**Six-axis robot arm with wheel gripper, on a floor stand**

**Who and why**
- Wheel plants lift heavy wheels between conveyors and machines by hand hoist. They want one robot, ready to bolt down, that reaches all stations of a cell.
- The same arm must later carry other tools.

**Volume**
- 1,500 a year.

**Arm**
- Payload 235 kg at the tool flange, gripper included.
- Reach 2.65 m from the turning axis to the wrist centre.
- Speed: at least 80°/s on the first three axes and 100°/s on the wrist axes.
- Base turns at least 150° each way. With the gripper on, the wrist tilts at least 90° each way.
- Duty: two million full swings of the arm.

**Gripper**
- Takes wheels of up to 50 kg by the rim, centred, without marking them.
- Opening changes by at least 160 mm; at least 1,000 N per side.
- Keeps its grip if the air fails.

**Fits into**
- Concrete floor, within 1.6 x 1.6 m. The arm's mounting face is 800 mm above the floor.
- Complete unit under 2.5 t, for the customer's crane.
- Tool flange to ISO 9409-1-160.
- Existing control cabinet: 400 V three-phase for the motors, 24 V, and air at 6 bar.

**Safety and surroundings**
- Every axis holds when power fails, and can be released by hand for rescue.
- Indoors, with dust and oil mist.

**How we make it**
- We are a foundry and machine shop for heavy machinery. We don't build motors.
- Any part we make must fit any robot, without hand fitting. Hand finishing should be rare.

---

## What 235 kg at full stretch means

The shoulder lies 320 mm ahead of the turning axis. The lower arm is 1,135 mm long. From elbow to wrist centre is √(1,182.5² + 200²) = 1,199 mm. With the lower arm at its 85° limit, reach is 320 + 1,131 + 1,199 = 2,650 mm.

The flange lies 200 mm beyond the wrist centre. At full stretch the payload alone loads the shoulder with 235 × 9.81 × (1.131 + 1.397) = 5,830 N·m. A wrist of about 140 kg at 2.1 m adds 2,880 N·m. The shoulder therefore needs help or a much larger drive.

## Main choices

| Question | Chosen | Rejected, and why |
|---|---|---|
| Weight of the arm | Spring balancer behind the shoulder | Counterweight: 5,850 N·m at 60° needs 1,380 kg at 0.5 m, which breaks the 2.5 t limit. No help: over 8,700 N·m against a 7,000 N·m drive |
| Lower arm | One-sided hollow beam | Fork: a second bearing at each joint, bored in line, although the reducers' own main bearings already take the tilting load |
| Forearm roll | Spur gears beside a hollow shaft | Hollow reducer: its main bearings would duplicate the two spread bearings that the shaft needs anyway |
| Stand | Four 200 x 10 columns | One 400 x 20 column has the same steel, but only 37% of the section's stiffness against rocking |
| Jaws | One cylinder each, 100 mm stroke | One shared cylinder needs 200 mm and would end 550 mm from the middle, beyond the plate's edge at 450 mm |

## The balancer

Its ear lies on the line from pivot to shoulder when the arm is upright, so it gives no torque there. At 60° the rod has moved 143 mm. The force is 17.8 + 0.063 × 143 = 26.8 kN, on a lever of 218 mm: about 5,850 N·m.

Three nested springs share the force. The middle one is wound left-handed, so that neighbouring coils can't catch. At 85° they are 228 mm long. The core spring then carries 7.95 kN and about 807 MPa of shear, curvature included. That is close to the limit for 52CrMoV4 at 1,600 MPa. With the arm upright it is about 424 MPa, so this range has to be checked against the fatigue chart in EN 13906-1, and the first sets get an endurance test.

## Six drives

Axes 1 to 3 use a 5.5 kW servo motor (35 N·m, 87 N·m peak), axes 4 to 6 a 3 kW one (20 and 42 N·m). Reducers and teeth cap some ratings.

| Axis | Ratio | Rated / peak, N·m | Speed | Need |
|---|---|---|---|---|
| 1 | 185 | 4,900 / 12,200 | 100°/s | acceleration only |
| 2 | 250 | 7,000 / 17,400 | 90°/s | about 6,300 with balancer |
| 3 | 205 | 4,900 / 12,200 | 90°/s | about 4,850 |
| 4 | 69 | 1,320 / 2,750 | 170°/s | about 690 with a wheel: 9.81 × (50 × 0.64 + 80 × 0.48) |
| 5 | 94 | 1,320 / 2,750 | 120°/s | about 690, as axis 4 |
| 6 | 81 | 650 / 1,600 | 190°/s | 500 with a wheel |

The needs of axes 2 and 3 are estimates, to be tested. Axis 2 is the fastest case for the large motor: 15 × 250 = 3,750 rpm of 4,000. For axis 6, I take the wheel at 0.54 m from the axis (265 N·m) and the 80 kg gripper at no more than 0.3 m (235 N·m).

Axes 1, 2, 3 and 6 have cycloidal reducers, whose main bearings carry the links. Axis 1 is hollow, and a tube of 116 bore leads the harness through it. The forearm shaft runs in two taper roller bearings. Motor 5 lies inside the wrist body and drives three spur stages in one cheek.

Past the base's range, a pin on the frame meets a lug on the base. At peak torque it takes 12,200 / 0.3 = 40.7 kN, 127 mm below its seat: 421 MPa in a 50 mm shank of 42CrMo4. A crash at speed bends it, and it is replaced.

## A gripper that stays centred

Each jaw runs on two size 35 rails. A 63 mm cylinder pulls it shut with 2,803 mm² × 0.6 MPa = 1,680 N. Both rods pull on one central anchor, and a rocker with two links keeps the jaws equally far from the middle. Acetal double cones enter the rim and carry the wheel by shape. Check valves trap the air.

The grip acts up to 0.6 m in front of the cylinders' line and bends the 20 mm back plate with 1,680 × 0.6 = 1,008 N·m. At its drilled waist the plate alone would see 1,008,000 / (79 × 20² / 6) = 191 MPa at every grip, too much for long life in 6061-T6. A steel bar, 35 deep and 30 high, bridges the waist. I estimate 107 MPa in the plate with it, to be tested.

## Pieces, materials, processes

| Pieces | Material | Process, and what it asks |
|---|---|---|
| Base, frame, arms, wrist, balancer shell | Ductile iron | Sand casting, then machining: draft, cores, 3 mm stock on seats, edges chamfered by machine |
| Gear covers, cable cover, adapter cone | Aluminium A356 | Gravity die casting: drafted walls, faced joints |
| Gears, pinions | 16MnCr5 | Turned, hobbed, case-hardened, ground |
| Piston rod | 42CrMo4 | Drop-forged with its eye, turned, chromed |
| Pivot and ear pins, tool disc | 42CrMo4 | Turned; pins ground |
| Balancer springs | Spring steel | Hot-coiled, ends ground, peened, preset |
| Stand | S235 | Cut, sawn, welded; floor plate chamfered where it is drilled; foot seats milled after welding |
| Connector box, board cover | DC01 | Laser-cut, deburred by machine; box wall folded and welded |
| Gripper plates | 6061-T6 | Laser-cut; bearing edges milled |
| Grip discs | Acetal | Turned |

At 1,500 a year, patterns suit the closed, drafted castings. Motors, cycloidal reducers, bearings, seals, rails, cylinders and valve are bought.

## One harness from floor to wrist

Lines enter a sealed box behind the base and are clamped on a shelf just inside the base. They rise through axis 1, pass along the lower arm and arch over the elbow. The wrist lines enter the forearm shaft from behind, through a smooth pipe that keeps them off the turning cast bore. A covered recess in the frame holds the resolver board, its battery and six brake buttons.

The buttons take their 24 V from the cabinet, so in a full blackout they would be dead. A rescue battery of 24 V and 7 Ah therefore stands on its charger beside the robot. With the cabinet switched off, its plug takes the place of the cabinet's in the power socket and feeds only the buttons. All six brake coils for half an hour take 6 × 0.9 A × 0.5 h = 2.7 Ah; the rest covers age and fast discharge. Battery and charger aren't in the model yet and have to be added to the delivery.

## Building and servicing it

1. Weld the stand, mill its seats and anchor it. The four anchors between the columns go in first.
2. Join base, reducer 1 and frame, and lower them onto a round and a diamond pin. Add motors 1 and 2 and the lower arm.
3. Compress the springs in a press, run on the piston nut and close the balancer. Pin it to the upright arm.
4. Build arm housing and wrist aside, then add them.
5. Pull in the harness, fill with oil, calibrate and mount the gripper.

The balancer's pivot pins have puller threads. Every gearbox has at least one oil plug.

## Check against the brief

| Target | Verdict |
|---|---|
| 235 kg payload | To be tested; axis 3 has about 1% of rated torque left, so its load must first be worked out from the finished pieces' masses. If it exceeds the rating, reducer 3 must grow |
| 2.65 m reach | Met: 2,650 mm |
| Speeds | Met: 90°/s or more, wrist 120°/s or more |
| Base turn, wrist tilt | Turn met: ±170°. Tilt with gripper is at least ±100° without the axis 5 stops; whether they can leave ±90° free and still halt it before 100° must be checked |
| Two million swings | To be tested on the springs and the harness |
| 50 kg wheels, centred, unmarked | To be tested; the customer still has to name the rim diameters, and the discs' places must be checked against them |
| Opening, force | Met: 200 mm; 1,680 N, or 1,170 N rated |
| Grip without air | Check valves fitted; to be tested |
| Floor space, height | Met: 1.4 x 1.4 m; 800 mm. The anchors' pull at an emergency stop is still to be calculated for the customer's concrete |
| Under 2.5 t | Met by estimate: 2.12 t |
| Flange, supplies | Flange met: eleven M12 on 160 mm, 100 H7 bore. Motors take 400 V, brakes 24 V, cylinders 6 bar; whether the cabinet can feed motor peaks of 55 A and 18 A is a question to the customer |
| Holding, release | Holding met: at axis 2 the brake gives 45 × 250 = 11,250 N·m against about 6,300. Each axis has a release button, which the rescue battery feeds in a full blackout; that battery is still missing from the model, and needs regular checks. Release missed in part at axis 5: until that axis has its stops, the gripper can meet the fork |
| Dust, oil mist | Seals and gaskets fitted; to be tested |
| Parts fit any robot | Met for the parts we make: all five bought shims that set the bearings are solid and chosen by thickness. A laminated one at axis 5 would have to be peeled by hand |
| Little hand finishing | Planned for: the machines that drill plate and castings also chamfer their edges, and the sheets go through a deburring machine. Otherwise floor plate, long box sheets and some casting edges would be deburred by hand. The added machine time has to be worked out |

Two trade-offs and one open hazard remain:
- **Rocking:** at full reach with full load I expect about 18 Hz. More needs a larger stand.
- **Play:** gear play at axis 5 is about 5 arc minutes, or 0.3 mm at the flange.
- **Brake release:** the gripper can meet the fork before the axis 5 dampers act. The controller limits that axis, and the gripper must be supported before brake 4, 5 or 6 is released, as must the arm before brake 2 or 3, or it can drop. While this gripper is fitted, mechanical stops must catch axis 5 between 90° and 100°, before it meets the fork; their strength has to be worked out, and they cost some tilt.

The model below doesn't have these stops for axis 5 or the rescue battery and its charger yet; they must come before its release.

design.py (build123d, millimetres) builds the pieces and their assembly, and ends with product, the parts list, where each made piece names the folder of its shop programs. Its other words: bodies: what moves as one, the first standing still; joins: how the copies of a body hold; joints: a tree, each at 0 in the pose drawn; loops: pins that close a linkage; couples: gears, screws, belts and cables; springs: their two ends; cables: drawn only; order: each copy with the way it comes from, and how far; show: about six seconds of the product at work; stands: false if it is held, hung or bolted down; mounted: what a wall, door or bench holds; yearly: how many are made in a year; spec: the ratings, loads, sizes and flows of such a product; drives: what moves each axis; tools: tool points with their payload; tolerances: datums, sizes and fits that matter, by piece. Part 1 of 7:

FILE: design.py
"""Six-axis industrial robot, 235 kg and 2.65 m, on a welded pedestal, with a two-jaw pneumatic gripper.

Each link has its own frame: x forward, y to the robot's left, z up, with the lower arm upright and the upper arm level.
A casting is its outside (the pattern, with machining stock), less its rooms (the cores), less what is machined.
"""
import contextlib
import functools
import math

from build123d import *


# ---- Axes
SHOULDER = (320, 780)  # axis 2, forward of axis 1 and above the base's underside
LOWER_ARM = 1135  # axis 2 to axis 3
ELBOW_RISE = 200  # axis 3 to axis 4
UPPER_ARM = 1182.5  # axis 3 to the wrist centre
WRIST = 200  # wrist centre to the tool flange
POSE = (13, 19, 8, 180, -63, 13)
RANGES = ((-170, 170), (-65, 85), (-180, 70), (-300, 300), (-130, 130), (-360, 360))
STOCK = 3  # left on cast faces for machining
EDGE = 1  # left on a laser-cut edge that is milled
FOAM, SEALED = 3, 2  # a foam gasket as cut, and as squeezed
PITCHES = {3: 0.5, 4: 0.7, 5: 0.8, 6: 1, 8: 1.25, 10: 1.5, 12: 1.75, 16: 2, 20: 2.5, 24: 3}
CLEAR = {4: 4.5, 5: 5.5, 6: 6.6, 8: 9, 10: 11, 12: 13.5, 16: 17.5, 20: 22}  # clearance holes
SLIP = 0.06  # play of a pilot, taken off the spigot
PRESS, SHRINK = 0.04, 0.06  # interference of a ground shank up to 24 across, and of a larger ground seat
SHIM = 0.5  # nominal; each shim is chosen at assembly to set its bearings' preload
TIGHT = 0.02  # interference of a bearing's ring: N7 in the housing, m5 on the shaft
DOWEL, LARGE_DOWEL, CRADLE_DOWEL = (8.015, 24), (12.018, 24), (16.018, 40)  # ISO 8734, m6
DIAMOND_PRESS = 0.024  # a diamond pin's shank is p6, never loose in H7, so that it can't turn
DIAMOND_PLAY = 0.04  # the second pin of a pair has a diamond head, so much under its hole: it takes up 0.1 in their distance
SYNC = (8, 7)  # calibration seats, one on each side of every axis: a gauge with two pins enters both only at the axis's zero


def polar(radius, angle, centre=(0, 0)):
    return (centre[0] + radius * math.cos(math.radians(angle)), centre[1] + radius * math.sin(math.radians(angle)))


def ring(diameter, count, start=0, centre=(0, 0), spread=(0,)):
    """Points on a pitch circle: count groups, each with one point at every angle of spread."""
    return [polar(diameter / 2, start + k * 360 / count + s, centre) for k in range(count) for s in spread]


def grid(us, vs, centre=(0, 0)):
    return [(centre[0] + u, centre[1] + v) for u in us for v in vs]


def near(points, k):
    """The points of the far jaw, mirrored to the near one; k says which coordinate is y."""
    return [(u, -v) if k else (-u, v) for u, v in points]


# ---- Motors: square, length, spigot, screw circle, screw, flange thickness, shaft, bore for the pinion's shank
MAIN_MOTOR = dict(square=176, length=290, spigot=130, circle=215, screw=12, flange=20, shaft=40, shank=24)
WRIST_MOTOR = dict(square=130, length=240, spigot=110, circle=150, screw=8, flange=12, shaft=30, shank=20)
SPIGOT_HEIGHT, SHANK_LENGTH, SOCKET = 4, 36, 20


def motor_screws(motor, centre=(0, 0), turn=0):
    return ring(motor["circle"], 4, 45 + turn, centre)


# ---- Cycloidal reducers, measured from the seat of the case's flange toward the output
REDUCER_1 = dict(pilot=370, flange=452, thick=33, back=65, front=63, output=95, carrier=320, bore=130, screw=12, out_screw=16, ratio=185,
                 case_holes=ring(415, 20, 9), out_holes=ring(270, 3, 88, spread=(-19.5, -6.5, 6.5, 19.5)))
REDUCER_2 = dict(pilot=340, flange=400, thick=26, back=55, front=70, output=80, carrier=310, bore=50, screw=12, out_screw=16, ratio=250,
                 case_holes=ring(372, 24, 7.5), out_holes=ring(268, 2, spread=(-60, -48, -36, -24, -12, 0, 36, 48, 72, 84, 96)))
REDUCER_3 = dict(pilot=284, flange=340, thick=24, back=55, front=50, output=58, carrier=256, bore=44, screw=12, out_screw=16, ratio=205,
                 case_holes=ring(312, 24, 7.5), out_holes=ring(216, 3, 30, spread=(-37.5, -22.5, -7.5, 7.5, 22.5, 37.5)))
REDUCER_6 = dict(pilot=150, flange=188, thick=18, back=30, front=35, output=40, carrier=126, bore=24, screw=8, out_screw=8, ratio=81,
                 case_holes=ring(170, 12, 15), out_holes=ring(78, 9, 10), dowels=[polar(55, a) for a in (30, 150, 260)])

# ---- Pedestal
PEDESTAL, PLATE = 800, 30
FOOT_SEAT = 2  # milled into the top plate after welding, flat within 0.1 over the four feet
COLUMN_LENGTH = PEDESTAL - 2 * PLATE + FOOT_SEAT
TOP_TOOLING = ring(400, 8, 22.5)
FLOOR_PLATE, TOP_PLATE, PLATE_CORNER = 1400, 800, 50
COLUMN, COLUMN_WALL, COLUMN_AT = 200, 10, 245
TIE, TIE_WALL, TIE_HEIGHT = 120, 6, 325
ANCHORS = [p for p in grid(range(-600, 601, 300), range(-600, 601, 300)) if 600 in (abs(p[0]), abs(p[1]))]
ANCHORS += ring(2 * COLUMN_AT + COLUMN, 4)  # between the columns, so that the plate doesn't lift under them

# ---- Base and connector box
BASE_FRONT, BASE_SIDE, BASE_RIM, FOOT_TOP, BASE_TOP = 377, 360, 20, 52, 255
BASE_HOLES = ring(800, 4, 45, spread=(-7.5, 7.5))
GUIDE_HOLES, GUIDE_HOLE, GUIDE_SHANK = ring(800, 4, 45), 25, 20
GUIDE_PINS, GUIDE_HEAD = GUIDE_HOLES[::2], 40  # a round and a diamond pin
GUIDE_DIAMOND = [(8, 0, 1), (0, 14, 1), (-8, 0, 1), (0, -14, 1)]  # the outline that leaves that pin its two lands
STOP_LUG, SYNC_PLATE, SYNC_POST = 250, -266, (-246, 42)
SYNC_SCREWS = grid((SYNC_PLATE - 16,), (-7, 7))
TOOLING_HOLES = grid((-340, 340), (-325, 325))
BASE_BACK, BOX_BACK, LID_BACK, BOX_SIDE, BOX_BOTTOM, BOX_TOP, SHEET = -390, -592, -632, 275, 15, 200, 2
CABLE_WAY = [(-150, 45, 25), (150, 45, 25), (150, 134, 25), (80, 150, 25), (-80, 150, 25), (-150, 134, 25)]  # to the connector box; its roof falls with the cone above it
BOX_SCREWS = grid((-175, 175), (55, 160))
LID_SCREWS = grid((-375, -355), (-170, 170))
BOX_PLAN = [(BASE_BACK, -215, 4), (BASE_BACK, 215, 4), (-445, BOX_SIDE, 4), (BOX_BACK, BOX_SIDE, 4), (BOX_BACK, -BOX_SIDE, 4), (-445, -BOX_SIDE, 4)]
BOX_RIM, WALL_TOP, ENTRY_HALF, PANEL_SEAT = 16, BOX_TOP - SEALED - 3, 158, BOX_BACK - SEALED
RIM_SCREWS = grid((BOX_BACK + 8,), range(-255, 256, 170)) + grid((-455,), (8 - BOX_SIDE, BOX_SIDE - 8)) + [(BASE_BACK - 8, 0)]
PANELS = grid((-172, 0, 172), (105,))  # the right-hand one carries the sockets
PANEL_SCREWS = grid((-74, 74), (-68, 68))
BOX_PANEL_SCREWS = [(y + u, z + v) for y, z in PANELS for u, v in PANEL_SCREWS]
CLINCH = 5.4  # hole for a self-clinching nut M4
ENTRY, ENTRY_HOLE, ENTRY_SCREWS, EARTH = (-60, 97), 64, grid((-120, 120), (33, 162)), (-50, 175)  # inside the box
# The lines through the base, by diameter and place in the clamped bundle: motors 1 to 6, brake supply, serial link, air, valve signals
BASE_LINES = [(13, 12.2, 0.8), (13, 6, -10.7), (13, -10.7, 6), (10, 0.4, 2.8), (10, -2, 13.6), (10, 7.7, 11.4), (7, -3, -14.9), (7, -14.9, -3), (10, -9.7, -9.7), (7, -2.4, -5.3)]
ENTRY_SPREAD = 1.4  # in the grommet they lie so much further apart, each in a hole of its own
SHELF, SHELF_TOP, BASE_CLAMP = (105, 100, 12), 60, (-300, ENTRY[0])  # a clamp on this shelf takes the twist and pull of axis 1
SHELF_SCREWS = grid((-35, 0, 35), (SHELF_TOP - SHELF[2] / 2,), (ENTRY[0], 0))
EARTH_WASHER, PANEL_WASHER = 0.7, 0.5  # serrated: they bond box, lid and panels to the earth through the paint
POWER_SOCKET, SIGNAL_SOCKET, AIR_INLET = (22, 0), (-38, -35), (-38, 30)
POWER_SCREWS = grid((-16, 16), (-52, 52), POWER_SOCKET)
DRAIN = (280, (0, 150))  # in the base's front notch; this plug shuts the drain hose of reducer 1
NOTCH_FLOOR, NOTCH_SCREW = 77, (335, 0)  # the screw keeps the dirt out of a thread for the drain hose's clip

# ---- Frame
SKIRT, DECK, RING_SEAT = 291, 400, 398
FRAME_SEAT = BASE_TOP + REDUCER_1["output"]
MOTOR_1_RADIUS, MOTOR_1_ANGLE = 177, 143
MOTOR_1 = polar(MOTOR_1_RADIUS, MOTOR_1_ANGLE)
SEAL_1 = (370, 410, 15)
CARRIER_1_SCREWS = -59  # seat of the screws that come through reducer 1 from below
SEAT_2, MOTOR_2_SEAT = -50, 54
STOP_2, STOP_2_TIP = [(74, 869, 10), (84, 790, 10), (118, 730, 10), (160, 832, 10)], -142  # the rear stop of axis 2, a buttress outside the reducer's flange
STOP_PIN, STOP_BOSS, STOP_SCREW = (300, 0), 357, 385
STOP_SHANK, STOP_SOCKET, STOP_NECK = 50, 58, 44  # 420 MPa of bending at the drive's peak
TUBE_SIZE, TUBE_COLLAR = REDUCER_1["bore"], 138
TUBE_RINGS, TUBE_GROOVE = (-20, -186), (124.4, 5)  # O-rings 124 x 3.5 against the frame and the reducer, squeezed 20%
FILLER, LEVEL_PLUG, LEVEL_SEAT = (-62, 378), (30, 337), 244  # oil of axis 1
RIB_HOLES = [(96, 849), (97, 820)]
LEG_HOLES, LEG_FACE = grid((40,), (424, 556)), 93
SYNC_POST_2, LUG_TOP = (303, -22), 1021.5
RING_SCREWS = ring(150, 3, 60)
BOARD_FACE, BOARD_FLOOR, BOARD_ENTRY, BOARD_ENTRY_HOLE = 210, 98, (205, 500), 96
BOX_STRANDS = [polar(18, a) for a in (225, 180, 135, 90, 45, 0, 270, 315)]  # holes of the board grommet: six signal cables, brake supply, serial link
COVER_IN = BOARD_FACE + SEALED
COVER_OUT = COVER_IN + 3
HATCH_IN = COVER_OUT + SEALED
BOARD_BOX = [(98, 386, 22), (222, 376, 40), (340, 440, 40), (350, 552, 60), (302, 654, 30), (136, 654, 26)]
BOARD_SCREWS = [(116, 398), (220, 389), (326, 449), (336, 551), (292, 639), (150, 638)]
BRAKE_BOARD, MEASURE_BOARD, BATTERY = (192, 480), (222, 590), (280, 482)
BRAKE_BOARD_SIZE, MEASURE_BOARD_SIZE = (64, 136), (130, 66)
BRAKE_BOARD_HOLES = grid((-26, 26), (-44, 44))
MEASURE_BOARD_HOLES = grid((-59, 59), (-27, 27))
AXIS_PLUGS, BATTERY_PLUG, LINK_PLUG = grid(range(-45, 46, 18), (-27,)), (47, 27), (34, 27)
BUTTON_ROWS, BUTTON_TRAVEL = range(-50, 51, 20), 1.5
SUPPLY_PLUG, COIL_PLUGS, BUTTON_PLUGS = (0, -61), grid((-15,), BUTTON_ROWS), grid((16,), BUTTON_ROWS)
BUTTONS = grid((0,), BUTTON_ROWS, BRAKE_BOARD)
GUARD_SCREWS = grid((0,), (-68, 68), BRAKE_BOARD)
SCREEN_SCREWS = grid((174, 214), (600,))  # earth points for the signal cables' screens
HATCH_SCREWS = grid((-30, 30), (0,), BATTERY)
BATTERY_SCREWS = grid((0,), (-18, 18), BATTERY)
LONG_STANDOFFS, STANDOFFS = ([(c[0] + u, c[1] + v) for u, v in holes] for c, holes in ((BRAKE_BOARD, BRAKE_BOARD_HOLES), (MEASURE_BOARD, MEASURE_BOARD_HOLES)))
STANDOFF, STANDOFF_LENGTH, LONG_STANDOFF, LAMINATE = 4.2, 12, 35, 1.6
FRAME_PLUGS = [polar(118, a, SHOULDER) for a in (70, 105)]  # filler and vent of axis 2
DRAIN_2, DRAIN_2_SEAT = polar(157, -78, SHOULDER), 95  # its hole reaches the floor of the oil room
FRAME_TOOLING, TIE_HOLES, FRAME_DRAINS = [(SHOULDER[0], 1006), (531, 665)], [(142, 430), (290, 490)], [(-232, -205), (-262, -135), (20, -268)]
BOX_PLUGS = [(100, 120, 436), (100, 172, 436), (114, 172, 540)]  # spare entries to the board box
HARNESS_CLAMP, CLAMP_FEET, HARNESS = (55, -200), (-35, 35), 42
BUNDLE, BASE_BUNDLE, WRIST_BUNDLE = 34, 37, 26  # the harness as it is gripped: from frame to elbow, in the base, and beyond the elbow
CLIP_SIZES = [BUNDLE, BUNDLE, WRIST_BUNDLE, WRIST_BUNDLE]
CLIP_WALL, CLIP_SPACER = 26, 50  # clips inside the arms stand on spacers, screwed on from outside
CRADLE_SCREWS = grid((-270, -150), (-255, -85))
CRADLE_DOWELS = grid((-210,), (-262, -60))

# ---- Balancer
PIVOT, BALANCER_Y, EAR_RADIUS = (-345, 645), -195, 222
BALANCER_REST = math.degrees(math.atan2(SHOULDER[1] - PIVOT[1], SHOULDER[0] - PIVOT[0]))
EAR = polar(EAR_RADIUS, 180 + BALANCER_REST)  # no pull about axis 2 with the lower arm upright
EAR_POSED = polar(EAR_RADIUS, 180 + BALANCER_REST - POSE[1], SHOULDER)
ROD_REST = math.dist(PIVOT, SHOULDER) - EAR_RADIUS
ROD_OUT = math.dist(PIVOT, EAR_POSED) - ROD_REST
BALANCER_TILT = math.degrees(math.atan2(EAR_POSED[1] - PIVOT[1], EAR_POSED[0] - PIVOT[0]))
SHELL_RADIUS, SHELL_BORE, SHELL_BACK, SHELL_FRONT, SPRING_SEAT, TRUNNION = 172, 158, -140, 385, 335, 192
PISTON_SEAT, PISTON_HUB, PISTON_SKIRT, PISTON_BACK = -570, (-4, 20), -25, -31  # the core spring's seat from the rod's eye; hub, skirt and back from that seat
SEAT_STEP = 9  # from the outer spring inward, each stands so much further forward, in the shell and on the piston
SPRING_LENGTH = round(SPRING_SEAT + 2 * SEAT_STEP - (ROD_REST + ROD_OUT + PISTON_SEAT), 2)
# Together 63 N/mm: 17.8 kN with the lower arm upright, 23.4 kN at 45 degrees and 33 kN at 85.
# Hot-coiled, ground, peened and preset (EN 13906-1); the inner one is wound left-handed, so that its coils can't catch in its neighbours'.
SPRINGS = dict(outer=(300, 24, 6.25, 775), inner=(242, 21, 7.75, 730), core=(190, 17, 10, 730))  # outside diameter, wire, active coils, free length
SPRING_GRADE = "52CrMoV4, 1600 MPa"  # EN 10089, hardened and tempered to this strength at least
SPRING_SEATS = {which: SPRING_SEAT + k * SEAT_STEP for k, which in enumerate(SPRINGS)}
GUIDE_TUBE, GUIDE_SEAT, GUIDE_COLLAR, GUIDE_BUSH = 210, (72, 65), (78, 5), (50, 60, 60)  # a bush at each end carries rod and piston clear of the shell
SHELL_SCREWS = ring(348, 3, 90, spread=(-18, 0, 18))
CAP_SCREWS = ring(160, 4)
WIPER_SCREWS = ring(145, 4, 45)
END_COVER = 24
PIVOT_JOURNAL, EAR_PIN = 40 + TIGHT, 30 + TIGHT
PIVOT_SPIGOT, PIVOT_FLANGE, PIVOT_SCREW_SEAT = (36, 8), (70, 9), 38  # an M16 of class 12.9 presses the flange on with 40 MPa, twice what the springs lift
EYE_BEARING, EYE_FACE, EYE_SHOULDER, EYE_TRACK, GREASE_WAY = (30, 62, 20), 21, 55, 38, 3  # 22206 between two seals, greased from beside it
CRADLE_INSIDE, CRADLE_OUTSIDE, PIVOT_SEAT, CRADLE_FOOT = 200, 255, 215, 428
EYE_SCREWS, EYE_TOP = grid((0,), (-238, -215, 215, 238), (PIVOT[0], BALANCER_Y)), 708  # they keep the paint out of the threads for the mounting tool

# ---- Lower arm
ARM_PARTING, ARM_WALL = -250, 12
ARM_OUTLINE = [(0, 0, 188), (-165, 240, 400), (0, LOWER_ARM, 172), (-448, 335, -350)]
ARM_BACK_FACE = [(0, 0, 150), (-125, 235, 300), (520, 880, -408), (0, LOWER_ARM, 124), (-340, 790, -310), (-175, 310, -200)]
ELBOW = (0, LOWER_ARM)
ARM_SEAT_2 = SEAT_2 - REDUCER_2["output"]
SEAT_3, MOTOR_3_SEAT = -180, -78
ARM_SEAT_3 = SEAT_3 - REDUCER_3["output"]
ARM_FLANGE = 25
EAR_FACE, EAR_GAP, EAR_SCREWS = -250, 56, ring(50, 2, 90)
DAMPER, DAMPER_BACK = (44, 44, 35), 4  # a buffer block, and what lies under its screw's head
DAMPERS_2, DAMPER_2_FACES = grid((-122,), (226, 207)), (20, 115)  # rear and front
SYNC_2 = (30, 222)  # at the zero of axis 2 a pin passes through the frame's lifting lug into the arm
DAMPERS_3, DAMPER_3_FACES, DAMPER_3_FLOOR = [(-217, 915)] * 2, (-28, 12), -241
DAMPER_SEATS = list(zip(("-X", "+X") * 2, DAMPER_2_FACES + DAMPER_3_FACES, DAMPERS_2 + DAMPERS_3))
STOPS_3, STOP_3_TIP = (-182, 72), DAMPER_3_FLOOR + 4  # axis 3 where the arm housing's lugs lie flat on these dampers, and how far the lugs reach
SIDE_PADS = [((35, 272), 75), ((118, 246), 75), ((48, 450), 0), ((45, 722), 0), ((12, 868), 100), ((85, 884), 100)]
SIDE_PAD_HOLES = [[polar(s * 14, angle, centre) for s in (-1, 1)] for centre, angle in SIDE_PADS]
ARM_CLIPS = [SIDE_PAD_HOLES[2][1], SIDE_PAD_HOLES[3][0]]  # opposite the windows
FRONT_PAD, FRONT_PAD_FACE, GATE_PAD = (-250, 700), 208, (237, 240)
INNER_BOSSES = [(134, 540), (-12, 540), (150, 390), (0, 390)]
ARM_WINDOWS = [(60, 467), (30, 710)]

# ---- Arm housing and axis 4; its frame lies on axis 4, above axis 3
AXIS_3 = (0, -ELBOW_RISE)
HOUSING_FRONT, CASE_SPLIT, COVER_4_BACK, MOTOR_4_SEAT = 290, -210, -285, -130
GEAR_CASE = [(0, 0, 192), (295, -52, 62), (295, 26, 62)]
# The flanks are ground after hardening. Any gear fits any housing: 0.09 to 0.135 of play in a mesh, 3.3' at axis 4 and 5' at axis 5.
BACKLASH = 0.045
STAGES_4 = ((2, 12, 96, 0.4), (3, 12, 104, 0.4))  # module, pinion, wheel, profile shift
STAGES_5 = ((2, 12, 66, 0.4), (2.5, 18, 88, 0.2), (3, 24, 84, 0))


def centres(*stages):
    return sum(module * (pinion + wheel) / 2 for module, pinion, wheel, _ in stages)


TRAIN_4_ANGLE = -5
LAYSHAFT_4 = polar(centres(STAGES_4[1]), TRAIN_4_ANGLE)
MOTOR_4 = polar(centres(*STAGES_4), TRAIN_4_ANGLE)
LAY_4_SEATS = (-147, -260)
FRONT_BEARING, FRONT_SEAT = (160, 220, 38), 235  # 32932
REAR_BEARING, REAR_SEAT = (130, 180, 32), -118  # 32926
LAY_BEARING = (25, 47, 15)  # 32005
LAY_RELIEF = (40, 3)  # behind each outer ring, so that cage, inner ring and shaft run free
WHEEL_4_BACK, WHEEL_4_BORE, WHEEL_4_SHOULDER = -235, 120, -148
WHEEL_4_FRONT = REAR_SEAT - REAR_BEARING[2]  # a shim from here to the shoulder sets the preload of axis 4, and the nut is drawn tight against it
KEY_4, KEY_4_SIZE, KEY_4_FLOOR = -191, (32, 18, 80), 49  # DIN 6885
COVER_4_SCREWS = [polar(178, a) for a in range(85, 276, 38)] + [(125, 141), (215, 108), (305, 73), (343, 25), (343, -50), (305, -99), (215, -125), (120, -151)]
CASE_TOOLING = [polar(178, 142), (170, 124), (168, -138)]
COVER_4_DOWELS = CASE_TOOLING[:2]  # the round one is the second, beside the layshaft
COVER_4_PLUGS = [(268, 30), (-62, -122)]
COVER_4_HOLES = [polar(118, a) for a in (140, -30, -88)] + grid((35, 64), (124,))
GUIDE_SCREWS = ring(192, 3)
LINER, LINER_WALL, LINER_LENGTH, LINER_SEAT = 63, 2, 620, 10  # a smooth pipe that stands still in the arm shaft, and keeps the harness off its cast bore
TOP_HOLES = grid((-85, 100), (-48, 48))
SIDE_HOLES = grid((172, 202), (66, 92))
SHIELD_LUGS, SHIELD_SEAT = (88, 170), 135
SHIELD_SCREWS, SHIELD_HOLES = grid(SHIELD_LUGS, (44,)), grid(SHIELD_LUGS, (44, 66))
HOUSING_PLUG = (-24, -307)  # drain of axis 3
LEVEL_3 = polar(119, 27, AXIS_3)  # filler and level of axis 3, with the upper arm level
HOUSING_TOOLING = [HOUSING_PLUG, polar(236, -2, AXIS_3)]
HOUSING_TOP, HOUSING_CLAMP = 146, (190, 0)
CASE_CLIP, CASE_CLIP_SEAT = (-185, 262), -131
BARREL_HOLES, BARREL_PADS = [polar(151, a, AXIS_3) for a in (222, 242, 284)], -88

# ---- Arm shaft and wrist; the wrist's frame lies at the wrist centre
WRIST_BACK, SHAFT_FLANGE = -540, 20
SHAFT_END = UPPER_ARM + WRIST_BACK
WRIST_SCREWS = ring(208, 4, 45, spread=(-13, 0, 13))
HATCH_AT, HATCH_FACE = 410, 80
SHAFT_PAD, SHAFT_PAD_FACE = [(550, 0), (572, 0)], 91
HATCH = [(-88, 0, 14), (-48, -45, 30), (62, -45, 24), (80, -20, 24), (80, 20, 24), (62, 45, 24), (-48, 45, 30)]
TUBE_SCREWS = [(-72, 0), (70, -14), (70, 14)]
CHEEK_IN, CHEEK_OUT, CHEEK_FLOOR, TILT_HALF = 103, 143, 120, 90
GEAR_CHEEK = [(0, 0, 152), (-150, 0, 152), (-372, 0, 88), (-150, 0, 152)]
CABLE_CHEEK = [(0, 0, 118), (-378, 0, 118)]
LAYSHAFTS_5 = [(-centres(*STAGES_5[1:]), 0), (-centres(STAGES_5[2]), 0)]
MOTOR_5, MOTOR_5_SEAT = (-centres(*STAGES_5), 0), -88
LAY_5_SEATS = (-107, -195)
TILT_BEARING, TILT_SEAT = (120, 150, 16), 106  # 71824
OUTER_SEAL, OUTER_SEAL_FACE = (130, 150, 10), 134  # with the inner seal it shuts the grease of the cable side's bearing in
GREASE_PORT, GREASE_PORT_SEAT = (TILT_SEAT + TILT_BEARING[2], 0), 128  # on the cheek's front; it opens between that bearing and its outer seal
STOP_5, STOP_5_LAND = 132, 84  # axis 5 where a land of the tilt housing lies flat on its damper, and that land's height
WRIST_DAMPER, WRIST_DAMPER_AT = (36, 26, 15), (110, -82)  # on both faces of a post inside the gear cheek, beside the sweep of motor 6
STOP_5_SEAT = STOP_5_LAND + WRIST_DAMPER[2]
WRIST_DAMPER_SEATS = [(STOP_5, "+Z", -STOP_5_SEAT), (-STOP_5, "-Z", STOP_5_SEAT)]
GEAR_COVER_SCREWS = [polar(141, a) for a in range(-84, 85, 24)] + [(x, s * z) for s in (-1, 1) for x, z in ((-45, 141), (-105, 141), (-165, 140), (-255, 115), (-320, 96), (-385, 76), (-442, 32))]
GEAR_COVER_DOWELS = [(-212, 128), (141, 0)]
GEAR_COVER_PLUGS = [(-245, 48), (-92, -70)]
GEAR_COVER_TOP, CABLE_COVER_TOP = -205, 186
GASKET = 1.2  # the cable cover squeezes it to 1
CABLE_COVER_SCREWS = grid((-275, -83), (-104, 104)) + grid((-455, 77), (-70, 70))
TRUNNION_SCREWS = [polar(46, a) for a in range(-135, 136, 45)]
WHEEL_SCREWS, WHEEL_DOWELS = ring(92, 2, 90, spread=range(-60, 61, 30)), ring(92, 2)  # ten M12 of class 12.9 hold 4,100 N m by friction
WHEEL_SCREW_SEAT, WHEEL_CAP, WHEEL_CAP_SEAT = 40, 120, 51  # the cap lies over the screws and shuts the oil of axis 5 in
WRIST_CABLES = (8, 115)  # where a grommet holds them in the cable trunnion
MOTOR_6_SEAT, SEAT_6 = 68, 128
CONDUIT, HOLDER_SEAT, HOLDER_AT = 34, 98, (84, 0)
TOOL_HOLES, TOOL_DOWEL = ring(160, 12, 90)[1:], polar(80, 90)  # ISO 9409-1-160-11-M12
TOOL_BACK, TOOL_RING, TOOL_RING_SEAT = SEAT_6 + REDUCER_6["output"] - WRIST, (44, 3), 2.3  # the O-ring round the bore of reducer 6

# ---- Gripper; its frame lies on the tool flange, z up, the jaws along y
ADAPTER, ADAPTER_BOTTOM, CONE_BOTTOM, CONE_PILOT, SLAB = 264, -46, -162, 111, 20
ADAPTER_SCREWS, CONE_SCREWS = ring(240, 6), ring(120, 6, 30)
BACK_PLATE, GRIPPER_HALF, PLATE_TOP, PLATE_BOTTOM = 65, 450, -30, -292
RAIL_AT, RAIL_LENGTH, RAIL_HEIGHTS, RAIL_HOLES, CARRIAGE_HEIGHT = 310, 280, (-55, -265), (-120, -40, 40, 120), 55
CARRIAGE_AT, JAW_STROKE = 390, 100
CARRIAGE_SCREWS = [p for z in RAIL_HEIGHTS for p in grid((-25, 25), (-25, 25), (CARRIAGE_AT, z))]
RAIL_SEAT = BACK_PLATE + SLAB - 2  # milled; the upper rails lie against its shoulder
JAW_BACK = RAIL_SEAT + CARRIAGE_HEIGHT
JAW_FRONT = JAW_BACK + SLAB
FINGER_TOP, GUSSET_AT, LUG_AT = -155, 440, 219
FINGER_SCREWS = grid((300, 350, 400), (FINGER_TOP - SLAB / 2,))
FINGER_DOWELS = grid((325, 425), (FINGER_TOP - SLAB / 2,))
GUSSET_SCREWS = grid((215, 295), (GUSSET_AT,))
GUSSET_BACK_SCREWS = grid((GUSSET_AT,), (-100, -125))
CYLINDER = (JAW_FRONT + 47, -245)
LUG_SCREWS = grid((LUG_AT,), (-14, 14), (0, CYLINDER[1]))
CYLINDER_SCREWS = grid((-28.25, 28.25), (-28.25, 28.25), CYLINDER)  # ISO 15552, bore 63
CYLINDER_FACE = LUG_AT + SLAB / 2
ROD_NUT, COUPLING = 8, 44  # each rod floats in a coupling, so that only the rails guide its jaw
ANCHOR_HALF = CYLINDER_FACE - 37 - JAW_STROKE - ROD_NUT - COUPLING
ANCHOR_SCREWS = grid((-25, 0, 25), (CYLINDER[1],))
STIFFENER, STIFFENER_AT = (35, 540, 30), -198  # on the back plate's front, between the rails
STIFFENER_SCREWS = grid((-255, -230, 230, 255), (STIFFENER_AT,))
# A rocker on the anchor and a link to each jaw keep the jaws equally far from the middle
ANCHOR_THICK, ROCKER_ARM, LINK_LENGTH, LINK_THICK, LINK_EYE = 40, 65, 165, 10, 17
LINK_BUSH, BUSH_FLANGE = (20, 23, 11.5), (30, 1.5)  # ISO 3547
SLEEVE_HEAD, SLEEVE_PILOT, END_PLAY = (28, 3), 10, 0.2
ROCKER_AT, ANCHOR_TOP = (CYLINDER[0], 0), CYLINDER[1] + ANCHOR_THICK / 2
ROCKER_TOP = ANCHOR_TOP + BUSH_FLANGE[1] + SLAB
ROCKER_SLEEVE, LINK_SLEEVE = SLAB + 2 * BUSH_FLANGE[1] + END_PLAY, LINK_BUSH[2] + END_PLAY  # from seat to head
ROCKER_ANGLE = math.degrees(math.asin((LUG_AT ** 2 + ROCKER_ARM ** 2 - LINK_LENGTH ** 2) / (2 * LUG_AT * ROCKER_ARM)))
LINK_ANGLE = math.degrees(math.acos(-polar(ROCKER_ARM, ROCKER_ANGLE)[0] / LINK_LENGTH))
GRIP_DISCS = [(545, 415), (822, 385), (805, 265)]
SIDE_PLATE_AT = 115
HEAD_SCREWS = grid((-60, 35), (-SIDE_PLATE_AT, SIDE_PLATE_AT))
SIDE_SCREWS = grid((-SIDE_PLATE_AT, SIDE_PLATE_AT), (-222, -268))
CONE_DOWELS, HEAD_DOWELS, SIDE_DOWELS = ring(120, 2), grid((-12,), (-SIDE_PLATE_AT, SIDE_PLATE_AT)), grid((-SIDE_PLATE_AT, SIDE_PLATE_AT), (-245,))
GRIPPER_PINS = [("-Z", CONE_BOTTOM, CONE_DOWELS), ("-X", JAW_FRONT, near(FINGER_DOWELS, 0)), ("-X", JAW_FRONT, FINGER_DOWELS)]  # a round and a diamond pin each
REST_SCREWS, REST_DISC = grid((175, 215, 255), (0,)), (373, 0)
BRACKET_SCREWS = grid((BACK_PLATE + SLAB / 2,), (-16, 16))
GUARD_SEAT = -308
END_SCREWS = grid((BACK_PLATE + SLAB / 2,), (345, 385, 425))
VALVE = (-225, -160)
BLOCK_SCREWS = grid((0,), (-72, 72), VALVE)
VALVE_SCREWS = [(VALVE[0] - 11, VALVE[1] - 22), (VALVE[0] + 11, VALVE[1] + 22)]
JUNCTION_AT = (0, -222)
JUNCTION_SCREWS = grid((-22.5, 22.5), (0,), JUNCTION_AT)


# ======== Sketching and machining features ========
SIDES = {"+X": (1, 0, 0), "-X": (-1, 0, 0), "+Y": (0, 1, 0), "-Y": (0, -1, 0), "+Z": (0, 0, 1), "-Z": (0, 0, -1)}
CUTS = []  # the machined features, in the order in which they are modelled
CHIPS = []  # while a casting is being machined: what its features take away


def place(axis, level, point=(0, 0)):
    """A point at level along the axis; point holds the other two coordinates, in the order x, y, z."""
    k = "XYZ".index(axis[-1])
    return Vector(*point[:k], level, *point[k:2])


def spot(side, level, point=(0, 0)):
    """A place on a face that looks toward side, with z out of the face and x along the first coordinate."""
    return Plane(place(side, level, point), x_dir=place(side, 0, (1, 0)), z_dir=SIDES[side]).location


def second_spot(side, level, pair):
    """The place of a pair's second point, with x toward the first."""
    first, second = (place(side, level, p) for p in pair)
    return Plane(second, x_dir=first - second, z_dir=SIDES[side]).location


def path(corners, to_space, closed=True):
    """Lines through corners (u, v) or (u, v, radius), rounded where a radius is given."""
    turns = []
    for k, corner in enumerate(corners):
        here = Vector(*corner[:2])
        if len(corner) == 2:
            turns.append((here, None, here))
            continue
        a, b = ((Vector(*corners[(k + s) % len(corners)][:2]) - here).normalized() for s in (-1, 1))
        half, radius = math.acos(a.dot(b)) / 2, corner[2]
        leg = radius / math.tan(half)
        turns.append((here + a * leg, here + (a + b).normalized() * (radius / math.sin(half) - radius), here + b * leg))
    edges = []
    for k, (start, middle, end) in enumerate(turns):
        if middle is not None:
            edges.append(Edge.make_three_point_arc(*(to_space(p.X, p.Y) for p in (start, middle, end))))
        if closed or k < len(turns) - 1:
            edges.append(Edge.make_line(*(to_space(p.X, p.Y) for p in (end, turns[(k + 1) % len(turns)][0]))))
    return edges


def sketch(axis, level, corners):
    return Face(Wire(path(corners, lambda u, v: place(axis, level, (u, v)))))


def prism(axis, start, end, corners):
    return Solid.extrude(sketch(axis, start, corners), place(axis, end - start))


def turned(axis, profile, centre=(0, 0)):
    """A solid of revolution from corners (radius, level) or (radius, level, fillet)."""
    section = Face(Wire(path(profile, lambda r, h: place(axis, h, (centre[0] + r, centre[1])))))
    return Solid.revolve(section, 360, Axis(place(axis, 0, centre), place(axis, 1)))


def rod(axis, start, end, diameter, centre=(0, 0), bore=0):
    return turned(axis, [(bore / 2, start), (diameter / 2, start), (diameter / 2, end), (bore / 2, end)], centre)


def boss(axis, root, top, diameter, centre):
    """A cast boss with 4 degrees of draft and a rounded edge."""
    return turned(axis, [(0, root), (diameter / 2 + 0.07 * abs(top - root), root), (diameter / 2, top, 2), (0, top)], centre)


def oblong(u0, u1, v0, v1, *radius):
    return [(u0, v0, *radius), (u1, v0, *radius), (u1, v1, *radius), (u0, v1, *radius)]


def narrowed(corners, width, radius):
    """An anticlockwise outline, moved inward all round."""
    moved = []
    for k, corner in enumerate(corners):
        a, b = ((Vector(*corners[(k + s) % len(corners)][:2]) - Vector(*corner[:2])).normalized() for s in (-1, 1))
        point = Vector(*corner[:2]) + (a + b) * width / b.cross(a).Z
        moved.append((point.X, point.Y, radius))
    return moved


def arcs(corners):
    """The corner circles (u, v, radius) of an anticlockwise polygon with rounded corners; hollow ones get a negative radius."""
    circles = []
    for k, (u, v, radius) in enumerate(corners):
        a, b = ((Vector(*corners[(k + s) % len(corners)][:2]) - Vector(u, v)).normalized() for s in (-1, 1))
        centre = Vector(u, v) + (a + b).normalized() * radius / math.sin(math.acos(a.dot(b)) / 2)
        circles.append((centre.X, centre.Y, math.copysign(radius, b.cross(a).Z)))
    return circles


def moulded(axis, circles, flank):
    """A drafted body. Its outline runs anticlockwise round circles (u, v, radius), like a belt;
    its flank, corners (inset, level) or (inset, level, fillet), is swept all along that outline."""
    normals = [math.atan2(b[1] - a[1], b[0] - a[0]) - math.acos((a[2] - b[2]) / math.dist(a[:2], b[:2])) for a, b in zip(circles, circles[1:] + circles[:1])]

    def on(circle, angle):
        return lambda inset, level: place(axis, level, polar(circle[2] - inset, math.degrees(angle), circle))

    faces, rims, about = [], ([], []), place(axis, 0, (1, 0)).cross(place(axis, 0, (0, 1)))
    for k, circle in enumerate(circles):
        hand, following = math.copysign(1, circle[2]), circles[(k + 1) % len(circles)]
        start, end = normals[k - 1], normals[k]
        sweep = (hand * (end - start)) % math.tau
        faces += [Face.revolve(e, math.degrees(sweep), Axis(place(axis, 0, circle), about * hand)) for e in path(flank, on(circle, start), False)]
        faces += [Face.extrude(e, on(following, end)(0, 0) - on(circle, end)(0, 0)) for e in path(flank, on(circle, end), False)]
        for rim, corner in zip(rims, (flank[0], flank[-1])):
            rim.append(Edge.make_three_point_arc(*(on(circle, start + hand * sweep * t)(*corner) for t in (0, 0.5, 1))))
            rim.append(Edge.make_line(on(circle, end)(*corner), on(following, end)(*corner)))
    return Solid(Shell(faces + [Face(Wire(rim)) for rim in rims])).fix()


def pad(axis, root, top, corners, edge=3, draft=2):
    """A cast pad or pocket: the outline at its root, drafted toward its top, which has a rounded edge."""
    inset = abs(top - root) * math.tan(math.radians(draft))
    return moulded(axis, arcs(corners), [(0, root), (inset, top, edge), (inset + edge + 0.5, top)])


def blend(shapes, radius, mode=Mode.ADD):
    """A cast feature, with a fillet where it meets the body."""
    add(shapes, mode=mode)
    fillet(edges(Select.NEW), radius)


@contextlib.contextmanager
def machining():
    """The features within are taken off the casting together."""
    CHIPS.append([])
    yield
    add(CHIPS.pop(), mode=Mode.SUBTRACT)


def cut_away(*cutters):
    if CHIPS:
        CHIPS[-1].extend(cutters)
    else:
        add(cutters, mode=Mode.SUBTRACT)


def machine(kind, side, level, points, section, lean=0, **sizes):
    """With a lean, side, level and points hold in a frame that is turned so far about y."""
    CUTS.append(dict(kind=kind, side=side, level=level, points=list(points), lean=lean, **sizes))
    cutter = turned("Z", section)
    cut_away(*(cutter.moved(Rot(0, lean, 0) * spot(side, level, p)) for p in points))


def drilled(side, level, points, d, depth, kind="drill", blind=False):
    """A plain hole; a blind one is drilled 2 deeper."""
    end = [(d / 2, -depth - 2), (0, -depth - 2 - 0.18 * d)] if blind else [(d / 2, -depth), (0, -depth)]
    machine(kind, side, level, points, [(0, 0), (d / 2, 0), *end], d=d, depth=depth, blind=blind)


def reamed(side, level, points, d, depth, blind=True):
    """An H7 hole with a lead-in; a blind one is drilled 2 deeper."""
    core = d / 2 - (0.1 if d <= 13 else 0.25)
    end = [(core, -depth), (core, -depth - 2), (0, -depth - 2 - 0.36 * core)] if blind else [(0, -depth)]
    machine("ream", side, level, points, [(0, 0), (d / 2 + 0.3, 0), (d / 2, -0.3), (d / 2, -depth), *end], d=d, core=2 * core, depth=depth, blind=blind)


def sync_seat(side, level, point):
    reamed(side, level, [point], *SYNC)


def tapped(side, level, points, d, depth, blind=True, pitch=None, lean=0):
    """A thread at its major diameter; a blind one is drilled two pitches deeper."""
    pitch = pitch or PITCHES[d]
    core, bottom = round(d - pitch, 1) / 2, depth + 2 * pitch
    end = [(core, -depth), (core, -bottom), (0, -bottom - 0.36 * core)] if blind else [(0, -depth)]
    machine("tap", side, level, points, [(0, 0), (d / 2, 0), (d / 2, -depth), *end], lean, d=d, core=2 * core, pitch=pitch, depth=depth, blind=blind)


def bored(side, level, points, d, depth, lead=1):
    """An H7 seat with a lead-in chamfer."""
    machine("bore", side, level, points, [(0, 0), (d / 2 + lead, 0), (d / 2, -lead), (d / 2, -depth), (0, -depth)], d=d, depth=depth, lead=lead)


def sunk(side, floor, points, d, height):
    """A spot face, counterbore or round recess, given by its floor."""
    machine("sink", side, floor, points, [(0, 0), (d / 2, 0), (d / 2, height), (0, height)], d=d, height=height)


def grooved(side, level, points, d, width, through):
    """A groove or a back face, cut from within a bore of the diameter through."""
    machine("groove", side, level, points, [(0, 0), (d / 2, 0), (d / 2, -width), (0, -width)], d=d, width=width, through=through)


def faced(side, level, u0, u1, v0, v1, height=STOCK + 1):
    CUTS.append(dict(kind="face", side=side, level=level, points=[(u0, v0), (u1, v1)], height=height))
    cut_away(prism(side, level, level + height * sum(SIDES[side]), oblong(u0, u1, v0, v1, 25)))


def contoured(side, floor, circles, height):
    """An outline that is milled round circles (u, v, radius), like a belt."""
    CUTS.append(dict(kind="contour", side=side, level=floor, points=[c[:2] for c in circles], radii=[c[2] for c in circles]))
    reach = 4 * max(math.hypot(u, v) + r for u, v, r in circles)
    add(rod(side, floor, floor + height, reach) - moulded(side, circles, [(0, floor), (0, floor + height)]), mode=Mode.SUBTRACT)


def slot(side, level, start, end, width, depth):
    ends = [(*start, width / 2), (*end, width / 2)]
    return moulded(side, ends, [(0, level), (0, level - depth * sum(SIDES[side]))])


def key_seat(side, level, start, end, width, depth):
    CUTS.append(dict(kind="slot", side=side, level=level, points=[start, end], d=width, depth=depth))
    cut_away(slot(side, level, start, end, width, depth))


def pierced(axis, start, end, points, d):
    """Holes that the laser cuts, or that a bought part comes with."""
    add([rod(axis, start, end, d, p) for p in points], mode=Mode.SUBTRACT)


# ======== Base ========
def foot_pocket(grow=0):
    """The hollow over one foot, where the two hold-down screws stand."""
    outline = arcs(oblong(322 - grow, 600, -88 - grow, 88 + grow, 24 + grow))
    return moulded("Z", outline, [(9, FOOT_TOP + 2 - 3 * grow), (0, FOOT_TOP + 2 - 3 * grow, 8), (-14, 215)])


@functools.cache
def base_outside():
    with BuildPart() as body:
        add(turned("Z", [(0, BASE_RIM), (362, BASE_RIM), (358, 134, 12), (252, 194, 20), (231, 204, 12), (226, BASE_TOP + STOCK), (0, BASE_TOP + STOCK)]))
        cheeks = moulded("Z", arcs(oblong(200, 418, -112, 112, 95)), [(0, BASE_RIM), (2, 62, 20), (22, 100, 20), (76, 132)])
        blend([cheeks.rotate(Axis.Z, a) for a in range(45, 360, 90)], 8)
        add(moulded("Z", arcs(oblong(150, 370, -215, 215, 70)), [(0, BASE_RIM), (2, 100, 20), (24, 128, 20), (50, 133)]) & prism("X", 100, 400, [(-214, 0), (214, 0), (196, 60), (146, 135), (-146, 135), (-196, 60)]))
        foot = pad("Z", BASE_RIM, FOOT_TOP + 2, [(BASE_FRONT, 188, 14), (BASE_FRONT, BASE_SIDE, 22), (188, BASE_SIDE, 14), (150, 150, 14)], 4)
        sole = pad("Z", BASE_RIM, -STOCK, [(352, 195, 30), (352, 275, 40), (275, 348, 40), (195, 348, 30), (195, 290, 20), (290, 195, 20)], 2)
        for piece in (foot, sole):
            add([piece, piece.mirror(Plane.XZ), piece.mirror(Plane.YZ), piece.rotate(Axis.Z, 180)])
        rib = moulded("Z", arcs(oblong(225, 322, -20, 20, 12)), [(0, 140), (6, 198, 3), (10, 198)])
        blend([rib.rotate(Axis.Z, s * a) for s in (-1, 1) for a in range(20, 147, 14)], 4)
        add([foot_pocket().rotate(Axis.Z, a) for a in range(45, 360, 90)], mode=Mode.SUBTRACT)
        add(pad("Z", BASE_RIM, BOX_TOP + STOCK, oblong(BASE_BACK - 30, -300, -205, 205, 16), 4, 1) & prism("Z", 0, 300, oblong(BASE_BACK, 0, -300, 300)))
        blend(pad("Z", 150, STOP_LUG, oblong(-338, -258, -27, 27, 10)), 8)  # the lug that the stop pin meets
        add(pad("Z", 170, STOP_LUG, oblong(SYNC_POST[0] - 15, -215, SYNC_POST[1] - 14, SYNC_POST[1] + 14, 10), 2))
        blend(pad("Z", 260, NOTCH_FLOOR, oblong(DRAIN[0] - 40, 450, -66, 66, 20), 6) & prism("Y", -99, 99, [(DRAIN[0] + 2.7, 0), (500, 0), (500, 300), (DRAIN[0] - 3.3, 300)]), 8, mode=Mode.SUBTRACT)  # notch for the oil drain
    return body.part


@functools.cache
def base_rooms():
    with BuildPart() as room:
        add(turned("Z", [(0, BASE_RIM), (348, BASE_RIM), (345, 125, 10), (248, 178, 20), (196, 184, 6), (189, 214, 6), (182, 222), (181, 300), (0, 300)]))
        add([foot_pocket(18).rotate(Axis.Z, a) for a in range(45, 360, 90)], mode=Mode.SUBTRACT)
        add(pad("Z", 260, 59, oblong(DRAIN[0] - 18, 450, -84, 84, 30), 12), mode=Mode.SUBTRACT)
        add(prism("X", BASE_BACK, -200, CABLE_WAY))
    return [room.part]

def make_base():
    with BuildPart() as base:
        add(base_outside())
        add(base_rooms(), mode=Mode.SUBTRACT)
        with machining():
            drilled("+Z", FOOT_TOP + 2, TOOLING_HOLES, 8, 40, "jig")
            for x, y in grid((-1, 1), (-1, 1)):
                faced("-Z", 0, *sorted((x * 150, x * 400)), *sorted((y * 180, y * 365)))
            for holes in (GUIDE_HOLES[:2], GUIDE_HOLES[2:]):  # left and right
                reamed("-Z", 0, holes, GUIDE_HOLE, FOOT_TOP + 2, False)
            sunk("+Z", BASE_TOP, [(0, 0)], 460, 4)
            bored("+Z", BASE_TOP, [(0, 0)], REDUCER_1["pilot"], 42)
            tapped("+Z", BASE_TOP, REDUCER_1["case_holes"], 12, 26)
            for holes in (BASE_HOLES[:4], BASE_HOLES[4:]):  # left and right
                sunk("+Z", FOOT_TOP, holes, 50, 3)
                drilled("+Z", FOOT_TOP, holes, 30, FOOT_TOP)
            faced("+Z", BOX_TOP, -460, -340, -250, 250)
            tapped("+Z", BOX_TOP, LID_SCREWS, 6, 16)
            tapped("-X", BASE_BACK, BOX_SCREWS + ENTRY_SCREWS + [EARTH], 6, 16)
            tapped("+X", DRAIN[0], [DRAIN[1]], 20, 40, False, 1.5)
            tapped("+Z", NOTCH_FLOOR, [NOTCH_SCREW], 12, 18, False)
            tapped("+Z", STOP_LUG, SYNC_SCREWS, 4, 8)
            tapped("+Z", STOP_LUG, [SYNC_POST], 8, 12)
            tapped("+Y", 320, [(0, 172)], 10, 16)
            sync_seat("-X", -336, (0, 232))
    return base.part


# ======== Frame ========
@functools.cache
def frame_outside():
    plan = prism("Z", 200, 800, [(600, 200), (-400, 200), (-400, -293), (-20, -293, 120), (330, -200, 300), (450, -140, 60), (600, -140)])
    with BuildPart() as body:
        add(turned("Z", [(0, SKIRT), (243, SKIRT), (250, 345, 40), (246, DECK - 5, 8), (0, DECK - 5)]))  # collar
        add(prism("Y", BOARD_FACE + STOCK, 260, oblong(72, 300, 364, 500, 25)), mode=Mode.SUBTRACT)
        add(prism("Y", 245, 260, oblong(-70, 70, 280, 420)), mode=Mode.SUBTRACT)  # a flat to lie on for boring
        apron = [(-120, 306, 14), (95, 312, 60), (322, 405, 70), (440, 545, 90), (560, 640, 12), (494, 640, 12), (416, 562, 100), (302, 432, 60), (100, 346, 60), (-120, 342, 14)]
        add(moulded("Y", arcs(apron), [(5, -320), (0, 0), (1.5, 70, 6), (9, 70)]) & plan)
        shelf = [(-332, DECK + STOCK, 12), (-322, 372, 20), (-240, 304, 30), (-25, 304, 14), (-85, DECK + STOCK, 12)]
        add(moulded("Y", arcs(shelf), [(9, -296), (1, -296, 6), (0, 0), (0.5, 40, 6), (9, 40)]))
        add(pad("Z", 372, DECK + STOCK, [(*polar(132, a, MOTOR_1), 30) for a in range(0, 360, 90)], 2))
        leg = [(*SHOULDER, 208), (150, 720, 55), (140, 400, 48), (270, 430, 55)]
        add(moulded("Y", leg, [(12, -20), (1, -20, 8), (0, 0), (3, 66, 30), (32, 96, 10), (40, 96)]))
        add(turned("Y", [(0, -72), (213, -72, 4), (217, 0), (215, 8, 4), (0, 8)], SHOULDER))  # barrel of reducer 2
        add(pad("Y", 0, BOARD_FACE + STOCK, [(u, v, r + 4) for u, v, r in BOARD_BOX], 2, 0.6))
        blend(pad("Y", 0, -70, [(82, 868, 10), (104, 700, 10), (200, 760, 10), (185, 935, 10)], 3, 1), 4)
        blend(pad("Y", 0, STOP_2_TIP, STOP_2, 3, 1), 4)
        add(pad("Y", 0, -68, [(545, 620, 8), (534, 800, 8), (450, 620, 8)], 3, 1))
        blend(pad("Y", 0, -42, [(250, 970, 8), (385, 970, 8), (350, 1022, 12), (290, 1022, 12)], 3), 8)  # lifting lug
        add(moulded("Y", arcs([(235, 354, 16), (345, 354, 16), (392, 490, 16), (235, 400, 16)]), [(14, -48), (1, -48, 12), (0, 0), (1, 48, 12), (14, 48)]))  # boss of the stop pin
        add([pad("Y", 60, 198, oblong(x, x + 26, z - 22, z + 22, 8), 4, 0) for x, _, z in BOX_PLUGS[1:]])
        add(boss("Z", 380, RING_SEAT, 168, (0, 0)))
        add(boss("Y", 215, LEVEL_SEAT + 0.5, 36, FILLER))
        blend(pad("Z", 380, DECK + STOCK, oblong(HARNESS_CLAMP[0] - 47, HARNESS_CLAMP[0] + 47, HARNESS_CLAMP[1] - 16, HARNESS_CLAMP[1] + 16, 8), 2), 4)
        blend(turned("Y", [(0, MOTOR_2_SEAT + STOCK), (138, MOTOR_2_SEAT + STOCK, 4), (146, 120), (0, 120)], SHOULDER) & prism("Y", 0, 130, oblong(100, 500, 658, 1000)), 4, mode=Mode.SUBTRACT)
    return body.part


@functools.cache
def frame_rooms():
    with BuildPart() as under:
        add(moulded("Y", arcs([(-272, 356, 10), (-196, 285, 5), (-62, 285, 5), (-85, 356, 10)]), [(4, -276), (0, -276, 3), (0, -110, 3), (4, -110)]))  # beneath the balancer's shelf
        add(rod("Z", 250, DECK, 496), mode=Mode.SUBTRACT)
        add(turned("Z", [(0, 240), (221, 240), (221, 299), (202, 299), (202, 323), (226, 323, 8), (226, FRAME_SEAT + 6, 8), (196, FRAME_SEAT + 6, 5), (186, FRAME_SEAT - 7),
                         (112, FRAME_SEAT - 7), (100, FRAME_SEAT + 10, 5), (TUBE_SIZE / 2 - STOCK, FRAME_SEAT + 10), (TUBE_SIZE / 2 - STOCK, 450), (0, 450)]))
        add(rod("Z", 300, STOP_BOSS + STOP_SOCKET - STOCK, STOP_SHANK - 8, STOP_PIN))
        add(rod("Z", FRAME_SEAT, FILLER[1] + 11, 22, (FILLER[0], 198)))  # from the filler down to the oil
    barrel = turned("Y", [(0, -150), (198, -150), (198, SEAT_2 - STOCK), (167, SEAT_2 - STOCK), (167, 28, 10), (62, 28), (62, 130), (0, 130)], SHOULDER)
    with BuildPart() as recess:
        add(moulded("Y", arcs([(u, v, r + 18) for u, v, r in BOARD_BOX]), [(22, 250), (23, BOARD_FLOOR, 8), (33, BOARD_FLOOR)]))
        add(rod("Y", 60, 120, BOARD_ENTRY_HOLE, BOARD_ENTRY))
        add(moulded("Y", [(134, 420, 22), (236, 436, 26), (312, 486, 34), (378, 566, 18), (*SHOULDER, -201), (130, 668, 17)], [(0, -25), (3, 76, 10), (14, 76)]))
    trough = pad("Z", 460, 378, [(-296, -226, 14), (-150, -226, 14), (-222, -114, 14), (-296, -114, 14)], 8)
    return [*under.solids(), barrel, recess.part, trough]
